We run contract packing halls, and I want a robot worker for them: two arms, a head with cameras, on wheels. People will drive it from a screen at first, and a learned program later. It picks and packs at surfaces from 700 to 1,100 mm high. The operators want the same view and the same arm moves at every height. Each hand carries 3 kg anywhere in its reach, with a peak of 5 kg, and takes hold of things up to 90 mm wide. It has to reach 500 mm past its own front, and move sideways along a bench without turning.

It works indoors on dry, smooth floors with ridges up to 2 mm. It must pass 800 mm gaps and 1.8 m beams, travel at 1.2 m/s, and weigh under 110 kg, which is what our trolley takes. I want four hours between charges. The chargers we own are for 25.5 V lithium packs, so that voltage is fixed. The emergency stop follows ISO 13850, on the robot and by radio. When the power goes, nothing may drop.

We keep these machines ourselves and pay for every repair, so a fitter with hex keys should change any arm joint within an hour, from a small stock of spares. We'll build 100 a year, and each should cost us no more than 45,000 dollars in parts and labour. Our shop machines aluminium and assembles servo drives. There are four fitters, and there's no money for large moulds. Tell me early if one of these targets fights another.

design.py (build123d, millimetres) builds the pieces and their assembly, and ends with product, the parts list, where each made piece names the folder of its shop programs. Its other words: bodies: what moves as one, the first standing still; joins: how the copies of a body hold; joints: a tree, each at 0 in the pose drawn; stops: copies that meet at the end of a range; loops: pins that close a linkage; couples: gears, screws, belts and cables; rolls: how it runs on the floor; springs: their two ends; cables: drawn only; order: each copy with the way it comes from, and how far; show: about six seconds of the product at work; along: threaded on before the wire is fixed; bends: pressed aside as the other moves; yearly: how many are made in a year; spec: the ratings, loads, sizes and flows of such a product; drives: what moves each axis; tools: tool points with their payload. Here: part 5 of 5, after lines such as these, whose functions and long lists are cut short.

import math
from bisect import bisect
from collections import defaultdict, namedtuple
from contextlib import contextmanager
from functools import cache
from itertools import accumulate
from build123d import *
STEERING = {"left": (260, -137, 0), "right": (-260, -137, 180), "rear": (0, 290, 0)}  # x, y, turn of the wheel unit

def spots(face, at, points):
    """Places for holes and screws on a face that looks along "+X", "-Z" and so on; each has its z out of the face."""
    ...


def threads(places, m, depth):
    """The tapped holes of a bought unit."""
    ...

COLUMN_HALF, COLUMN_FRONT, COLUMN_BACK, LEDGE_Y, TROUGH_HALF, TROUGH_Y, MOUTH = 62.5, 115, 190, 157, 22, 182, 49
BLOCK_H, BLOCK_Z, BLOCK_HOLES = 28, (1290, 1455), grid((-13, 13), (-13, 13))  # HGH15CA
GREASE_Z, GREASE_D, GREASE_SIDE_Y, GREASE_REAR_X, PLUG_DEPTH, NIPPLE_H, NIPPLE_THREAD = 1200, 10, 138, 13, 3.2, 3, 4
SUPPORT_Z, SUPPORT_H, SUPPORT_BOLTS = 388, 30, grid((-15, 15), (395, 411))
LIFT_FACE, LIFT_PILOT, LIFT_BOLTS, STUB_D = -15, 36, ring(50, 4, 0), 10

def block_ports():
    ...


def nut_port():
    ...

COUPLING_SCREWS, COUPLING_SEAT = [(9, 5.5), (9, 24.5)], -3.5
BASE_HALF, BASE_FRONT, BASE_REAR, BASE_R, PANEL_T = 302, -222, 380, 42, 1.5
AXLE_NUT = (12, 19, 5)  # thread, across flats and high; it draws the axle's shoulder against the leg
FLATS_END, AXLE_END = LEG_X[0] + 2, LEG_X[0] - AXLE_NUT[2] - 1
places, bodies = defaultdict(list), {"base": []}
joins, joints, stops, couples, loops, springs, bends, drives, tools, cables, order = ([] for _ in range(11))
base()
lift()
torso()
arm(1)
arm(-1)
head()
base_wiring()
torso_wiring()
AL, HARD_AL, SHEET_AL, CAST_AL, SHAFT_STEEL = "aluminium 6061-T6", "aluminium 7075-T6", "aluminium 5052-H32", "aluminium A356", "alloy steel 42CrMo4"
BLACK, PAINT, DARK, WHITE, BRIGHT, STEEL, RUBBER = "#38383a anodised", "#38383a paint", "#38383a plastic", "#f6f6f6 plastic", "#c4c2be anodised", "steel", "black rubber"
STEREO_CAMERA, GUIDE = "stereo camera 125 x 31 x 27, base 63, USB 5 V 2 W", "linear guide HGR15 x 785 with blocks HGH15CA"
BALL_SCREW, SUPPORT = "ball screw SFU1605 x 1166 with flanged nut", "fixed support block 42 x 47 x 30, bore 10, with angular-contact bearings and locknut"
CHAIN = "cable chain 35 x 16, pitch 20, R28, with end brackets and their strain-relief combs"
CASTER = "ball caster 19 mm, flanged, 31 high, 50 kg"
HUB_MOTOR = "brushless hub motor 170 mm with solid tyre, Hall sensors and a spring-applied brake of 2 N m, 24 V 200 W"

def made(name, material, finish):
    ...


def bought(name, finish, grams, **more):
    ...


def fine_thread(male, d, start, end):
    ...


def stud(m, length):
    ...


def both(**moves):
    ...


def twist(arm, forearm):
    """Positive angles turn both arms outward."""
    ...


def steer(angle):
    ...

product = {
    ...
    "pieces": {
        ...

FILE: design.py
        "Slider": made("Slider", AL, BRIGHT),
        "Nut bracket": made("Nut bracket", AL, BRIGHT),
        "Stop block": made("Stop block", AL, BRIGHT),
        "Chain anchor": made("Chain anchor", AL, BRIGHT),
        "Axle clamp": made("Axle clamp", AL, BRIGHT),
        "Wheel leg": made("Wheel leg", AL, "#5c5c5e anodised"),
        "Floor plate": made("Floor plate", AL, BLACK),
        "Wheel plate": made("Wheel plate", AL, BLACK),
        "Deck plate": made("Deck plate", AL, BLACK),
        "Chest shell": made("Chest shell", "ABS", WHITE),
        "Upper chest rib": made("Upper chest rib", "ABS", WHITE),
        "Middle chest rib": made("Middle chest rib", "ABS", WHITE),
        "Lower chest rib": made("Lower chest rib", "ABS", WHITE),
        "Rear cover": made("Rear cover", "PETG", WHITE),
        "Waist cover": made("Waist cover", "PETG", WHITE),
        "Neck collar": made("Neck collar", "ABS", "#202022 plastic"),
        "Foot collar": made("Foot collar", "PETG", DARK),
        "Deck cover": made("Deck cover", "ABS", DARK),
        "Hub board": made("Hub board", "FR4", "green plastic"),
        "Power board": made("Power board", "FR4", "green plastic"),
        "Spacer": bought("nylon spacer 3.2 x 6 x 6", "white plastic", 0.2),
        "USB hub": bought("USB 3 hub, four ports, 5 V", "black plastic", 45),
        "Column": made("Column", "aluminium 6063-T6", BRIGHT),
        "Face strip": made("Face strip", SHEET_AL, BRIGHT),
        "Cover strip": made("Cover strip", SHEET_AL, BRIGHT),
        "Left lip seal": bought("self-adhesive lip seal 8 x 9, from the roll, left", "#b4b2ae rubber", 18, material="rubber EPDM"),
        "Right lip seal": bought("self-adhesive lip seal 8 x 9, from the roll, right", "#b4b2ae rubber", 18, material="rubber EPDM"),
        "Limit switch": bought("inductive limit switch 10 x 10 x 40 with slotted holes, range 3, NPN, normally closed, 24 V 0.2 W", "orange plastic", 25),
        "Column dowel": {"bought": "ISO2338 4x16"},
        "Rail": bought(GUIDE, STEEL, 1135),
        "Rail block": bought(GUIDE, STEEL, 180, threads=threads(spots("-Y", -BLOCK_H, BLOCK_HOLES), 4, 7) + threads(block_ports(), 4, NIPPLE_THREAD + 1.5)),
        "Ball screw": bought(BALL_SCREW, STEEL, 1600, threads=fine_thread(True, STUB_D, SUPPORT_Z, SUPPORT_Z - 12)),
        "Ball nut": bought(BALL_SCREW, STEEL, 200, threads=threads(nut_port(), 6, NIPPLE_THREAD + 1.5)),
        "Nut nipple": bought("flush grease nipple DIN 3405 M6", "zinc steel", 1.5, threads=stud(6, NIPPLE_THREAD)),
        "Block nipple": bought("flush grease nipple DIN 3405 M4", "zinc steel", 0.7, threads=stud(4, NIPPLE_THREAD)),
        "Blanking plug": bought("rubber blanking plug for a 10 mm hole", RUBBER, 0.5, material="rubber NBR"),
        "Screw support": bought(SUPPORT, "blackened steel", 300, threads=threads(spots("+Y", TROUGH_Y, SUPPORT_BOLTS), 5, 10)),
        "Support bearings": bought(SUPPORT, STEEL, 70, threads=fine_thread(False, STUB_D, -1, -9)),
        "Top bearing inner": {"bought": "BEARING 6000"},
        "Top bearing outer": {"bought": "BEARING 6000"},
        "Lift shaft": made("Lift shaft", SHAFT_STEEL, STEEL),
        "Coupling": bought("clamping beam coupling 10 x 10, 28 x 30, 4 N m", "aluminium", 40, threads=threads(spots("-Y", 0.6, COUPLING_SCREWS), 3, 8)),
        "Buffer": bought("polyurethane buffer 12 x 20 with M5 stud, 900 N", RUBBER, 5, threads=stud(5, 8)),
        "Chain loop": bought(CHAIN, "black plastic", 75, material="PA6-GF30"),
        "Chain run": bought(CHAIN, "black plastic", 115, material="PA6-GF30"),
        "Chain bracket": made("Chain bracket", SHEET_AL, BLACK),
        "Floor post": made("Floor post", AL, "aluminium"),
        "Deck post": made("Deck post", AL, "aluminium"),
        "Column post": made("Column post", AL, "aluminium"),
        "Front panel": made("Front panel", SHEET_AL, PAINT),
        "Rear skirt": made("Rear skirt", SHEET_AL, PAINT),
        "Well wall": made("Well wall", SHEET_AL, PAINT),
        "Left rear well": made("Left rear well", SHEET_AL, PAINT),
        "Right rear well": made("Right rear well", SHEET_AL, PAINT),
        "Battery": bought("lithium battery pack 25.5 V 40 Ah, 60 A, with protection circuit and thermistor, for use in parallel", "#24405e plastic", 8000),
        "Battery strap": made("Battery strap", SHEET_AL, "aluminium"),
        "Strap lining": bought("self-adhesive felt strip 28 x 1.5, from the roll", "#3a3a3c felt", 5, material="felt"),
        "Battery stop": made("Battery stop", SHEET_AL, "aluminium"),
        "Main fuse": bought("fuse holder with a bolt-down fuse 40 A 32 V", "black plastic", 45),
        "Bus adapter": bought("USB to RS-485 adapter, 5 V 0.3 W, with terminating resistor", "black plastic", 12),
        "Small cable bush": bought("slit rubber cable bush for a 12 mm hole, bore 4.5", RUBBER, 0.7, material="rubber NBR"),
        "Cable bush": bought("slit rubber cable bush for a 16 mm hole, bore 8", RUBBER, 1.5, material="rubber NBR"),
        "Output bush": bought("rubber cable bush 12 x 18 x 4.5", RUBBER, 0.9, material="rubber NBR"),
        "Mount dowel": {"bought": "ISO2338 6x20"},
        "Computer": bought("embedded computer Jetson AGX Orin 32 GB, 19 V 60 W, with fan, Ethernet and wireless", "aluminium", 1500),
        "Converter": bought("DC-DC converter 24 V to 19 V 150 W", "aluminium", 300),
        "Contactor": bought("DC contactor 100 A with mirror contact, suppressed coil 24 V 2 W, closes in 40 ms", "black plastic", 200),
        "Safety relay": bought("configurable safety relay 24 V 3 W, two channels, with monitored reset and feedback loop; four pulse-tested 2 A outputs, which all open at once", "yellow plastic", 190),
        "Brake chopper": bought("brake chopper with its resistor, clamps at 30.5 V, 400 W for 2 s", "aluminium", 180),
        "Stop receiver": bought("wireless emergency stop receiver 24 V 1 W, two relay contacts", "yellow plastic", 70),
        "Inertial unit": bought("inertial sensor, USB 5 V 0.3 W", "orange plastic", 20),
        "Wheel driver": bought("brushless motor driver 24 V 15 A, RS-485, with brake output, and a stop input that disconnects motor and brake coil", "aluminium", 140),
        "Scanner": bought("planar laser scanner, USB 5 V 2 W", DARK, 160),
        "Stop button": bought("emergency stop button 22 mm, mushroom head, 2 NC, 24 V 3 A", "#e01818 plastic", 60, threads=fine_thread(True, 22, 0, -14)),
        "Key switch": bought("key switch 22 mm, 24 V 10 A: off, on, and a sprung reset position", "blackened steel", 55, threads=fine_thread(True, 22, 0, -14)),
        "Panel nut": bought("panel nut M22 x 1", "zinc steel", 6, threads=fine_thread(False, 22, 0, -4)),
        "Charge socket": bought("charging socket 22 mm, 2 poles, 30 V 20 A", "black plastic", 25, threads=fine_thread(True, 22, 0, -14)),
        "Tip-over caster": bought(CASTER, "zinc steel", 102),
        "Caster ball": bought(CASTER, "blackened steel", 28),
        "Wheel stator": bought(HUB_MOTOR, STEEL, 1400, threads=fine_thread(True, AXLE_NUT[0], FLATS_END, AXLE_END)),
        "Axle nut": bought("thin axle nut M12 x 1", "zinc steel", 9, threads=fine_thread(False, AXLE_NUT[0], 0, -AXLE_NUT[2])),
        "Wheel hub": bought(HUB_MOTOR, "#e8e8e8 paint", 1150),
        "Wheel brake": bought(HUB_MOTOR, STEEL, 290),
        "Wheel brake disc": bought(HUB_MOTOR, "blackened steel", 40),
        "Tyre": bought(HUB_MOTOR, "#343436 rubber", 480, material="rubber NR"),
        "Button screw M3x6": {"bought": "ISO7380 M3x6", "finish": "blackened steel"},
        "Button screw M3x8": {"bought": "ISO7380 M3x8", "finish": "blackened steel"},
        "Button screw M3x10": {"bought": "ISO7380 M3x10", "finish": "blackened steel"},
        "Button screw M4x6": {"bought": "ISO7380 M4x6", "finish": "blackened steel"},
        "Button screw M4x12": {"bought": "ISO7380 M4x12", "finish": "blackened steel"},
        "Cap screw M2x6": {"bought": "ISO4762 M2x6", "finish": "blackened steel"},
        "Cap screw M2.5x8": {"bought": "ISO4762 M2.5x8", "finish": "blackened steel"},
        "Cap screw M2.5x10": {"bought": "ISO4762 M2.5x10", "finish": "blackened steel"},
        "Cap screw M2.5x12": {"bought": "ISO4762 M2.5x12", "finish": "blackened steel"},
        "Cap screw M3x8": {"bought": "ISO4762 M3x8", "finish": "blackened steel"},
        "Cap screw M3x10": {"bought": "ISO4762 M3x10", "finish": "blackened steel"},
        "Cap screw M3x12": {"bought": "ISO4762 M3x12", "finish": "blackened steel"},
        "Cap screw M3x16": {"bought": "ISO4762 M3x16", "finish": "blackened steel"},
        "Cap screw M3x35": {"bought": "ISO4762 M3x35", "finish": "blackened steel"},
        "Cap screw M3x40": {"bought": "ISO4762 M3x40", "finish": "blackened steel"},
        "Cap screw M4x10": {"bought": "ISO4762 M4x10", "finish": "blackened steel"},
        "Cap screw M4x12": {"bought": "ISO4762 M4x12", "finish": "blackened steel"},
        "Cap screw M4x16": {"bought": "ISO4762 M4x16", "finish": "blackened steel"},
        "Cap screw M4x20": {"bought": "ISO4762 M4x20", "finish": "blackened steel"},
        "Cap screw M5x8": {"bought": "ISO4762 M5x8", "finish": "blackened steel"},
        "Cap screw M5x12": {"bought": "ISO4762 M5x12", "finish": "blackened steel"},
        "Cap screw M5x16": {"bought": "ISO4762 M5x16", "finish": "blackened steel"},
        "Cap screw M5x20": {"bought": "ISO4762 M5x20", "finish": "blackened steel"},
        "Cap screw M5x25": {"bought": "ISO4762 M5x25", "finish": "blackened steel"},
        "Cap screw M6x16": {"bought": "ISO4762 M6x16", "finish": "blackened steel"},
        "Cap screw M6x20": {"bought": "ISO4762 M6x20", "finish": "blackened steel"},
        "Cap screw M6x25": {"bought": "ISO4762 M6x25", "finish": "blackened steel"},
        "Cap screw M8x20": {"bought": "ISO4762 M8x20", "finish": "blackened steel"},
        "Cap screw M8x25": {"bought": "ISO4762 M8x25", "finish": "blackened steel"},
        "Cap screw M8x35": {"bought": "ISO4762 M8x35", "finish": "blackened steel"},
        "Flat screw M3x6": {"bought": "ISO10642 M3x6", "finish": "blackened steel"},
        "Flat screw M3x10": {"bought": "ISO10642 M3x10", "finish": "blackened steel"},
        "Flat screw M4x12": {"bought": "ISO10642 M4x12", "finish": "blackened steel"},
        "Flat screw M5x16": {"bought": "ISO10642 M5x16", "finish": "blackened steel"},
        "Flat screw M6x16": {"bought": "ISO10642 M6x16", "finish": "blackened steel"},
        "Tapping screw ST2.9x9.5": {"bought": "TAPPING 2.9x9.5", "finish": "blackened steel"},
        "Tapping screw ST2.9x16": {"bought": "TAPPING 2.9x16", "finish": "blackened steel"},
    },
    "bodies": bodies,
    "joins": joins,
    "joints": joints,
    "stops": stops,
    "springs": springs,
    "bends": bends,
    "loops": loops,
    "couples": couples,
    "rolls": {"along": [0, -1, 0], "wheels": [[f"{name} wheel", f"Tyre-{k + 1}"] for k, name in enumerate(STEERING)]},
    "drives": drives,
    # 3 kg at full reach ask 58 N m of the shoulder and 28 of the elbow: over the reducers' rated torque, under their peak, and at 12 A for the time of a move. A pose that lasts is held by the brakes.
    # The peak load of 5 kg is for a hand within 600 of the shoulder's plumb line, with the forearm 40 degrees or more from level and the hand hanging.
    # With its hands over the base the robot tips at 1.9 m/s2 and drives at 1. With 3 kg at full reach and the lift up it tips at 1.15 forward, 1.0 sideways and 0.9 toward a rear corner,
    #   where a caster catches it within 1.3 degrees; with a hand out the controller keeps to 0.7 m/s2 and 0.5 m/s. In an emergency stop the wheel brakes and the tyres' drag slow it at 0.8.
    "tools": tools,
    # Rails. Battery: 25.5 V from two packs, each through its 40 A fuse (6 mm2), to the contactors and the power board; the charge socket joins it through a 15 A fuse.
    # Control: 25.5 V, 10 A through the key switch, for the converter (19 V 8 A, to the computer), the stop circuit (3 A) and the cameras (2 A, up the trunk's bus cable; the hub board makes 5 V of it).
    # Stop circuit: two channels through the stop button and the receiver to the safety relay, whose four outputs open at once: the two contactors, START and RUN.
    #   The contactors take the supply from all 25 drives; that stops the six box servos and grip motors, which have no stop input. RUN, a core of the bus cables to the drive boards
    #   and wheel drivers, is a signal only: without it each bridge and brake coil is cut, whatever their controllers do, and the springs close the brakes. A capacitor on each drive board carries it over the relay's test pulses.
    #   On the key's reset, with both mirror contacts closed, the first contactor closes; for 0.2 s START works the power board's relay, which charges the motor rail from between
    #   the contactors (6 mm2, 3 A fuse) through 4.7 ohm; the second contactor closes; and only when both mirror contacts have opened does RUN rise.
    # Motors: 25.5 V, 80 A (16 mm2) through both contactors in series, and on to two studs of the power board (6 mm2 each). The brake chopper (15 A) takes what the drives return above 30.5 V.
    #   Each drive of the base has its own fuse (wheels and lift 15 A, steering 10 A) and a cable (1.5 mm2 ETFE, XT30: 20 A, 40 A peak) with the bus and RUN.
    #   From each wheel driver a cable runs through the steering module to the hub motor, its Hall sensors and its brake. The lift's two limit switches go to its drive board.
    #   Trunk, 40 A (6 mm2, on studs): through the cable chain to the hub board, and from it 20 A (1.5 mm2 ETFE, XT30) with the bus and RUN to each arm,
    #   from drive board to drive board, then to the wrist servo and the grip motor. Motor, MR30 plug, leads (0.8 mm2, thin-wall ETFE) and bridge bear 10 A a phase for good and 15 A at the peak.
    #   Through a reducer of 80% a joint takes 5.3 A (the small one 5.8) at its rated torque and 12.6 A at its peak; the lift takes 4.8 A with the rated load.
    #   Each drive board has a three-phase bridge with a shunt in each leg and a plug for its stator, plugs for its brake and thermistor, the sensor that reads the encoder ring,
    #   a TVS array between its bus sockets and its transceiver, and a turn counter that its own cell keeps running while the power is off. The hub board feeds the head's two servos and its lights through a 3 A fuse.
    # USB, 5 V: from the computer to the bus adapter, the two scanners and the inertial unit, and through the chain to the USB hub, which serves the head and wrist cameras by leads with slim USB-C plugs.
    "cables": cables,
    "order": order,
    "show": [
        {"move": {"roll": 350, "head yaw": 15, **both(shoulder_pitch=20, shoulder_roll=25, elbow_bend=-110)}, "seconds": 1.2},
        {"move": {"lift": -300, "head yaw": 0, "head pitch": 30, **both(shoulder_pitch=-30, shoulder_roll=12, elbow_bend=-70, wrist_pitch=35, wrist_roll=-20), **twist(-22, 60)}, "seconds": 1.6},
        {"move": both(gripper=55, gripper_knee=0, second_finger_knee=0), "seconds": 0.8},
        {"move": {"lift": -40, "head pitch": 10, **both(shoulder_pitch=-10, elbow_bend=-105, wrist_pitch=15, wrist_roll=0), **twist(0, 0), **steer(90)}, "seconds": 1.4},
        {"move": {"head yaw": -18, "head pitch": 25, **both(shoulder_pitch=-45, shoulder_roll=30, elbow_bend=-50, wrist_pitch=55), **twist(25, -30)}, "seconds": 1},
        {"move": both(gripper=0, gripper_knee=0, second_finger_knee=0), "seconds": 0.6},
    ],
    "spec": {"grams": 90000, "size": [2 * BASE_HALF, BASE_REAR - BASE_FRONT, 1623], "volts": 25.5,
             "loads": [{"on": tool["on"], "newtons": 50, "way": [0, 0, -1], "at": tool["at"]} for tool in tools]},  # the peak payload of 5 kg a hand
}
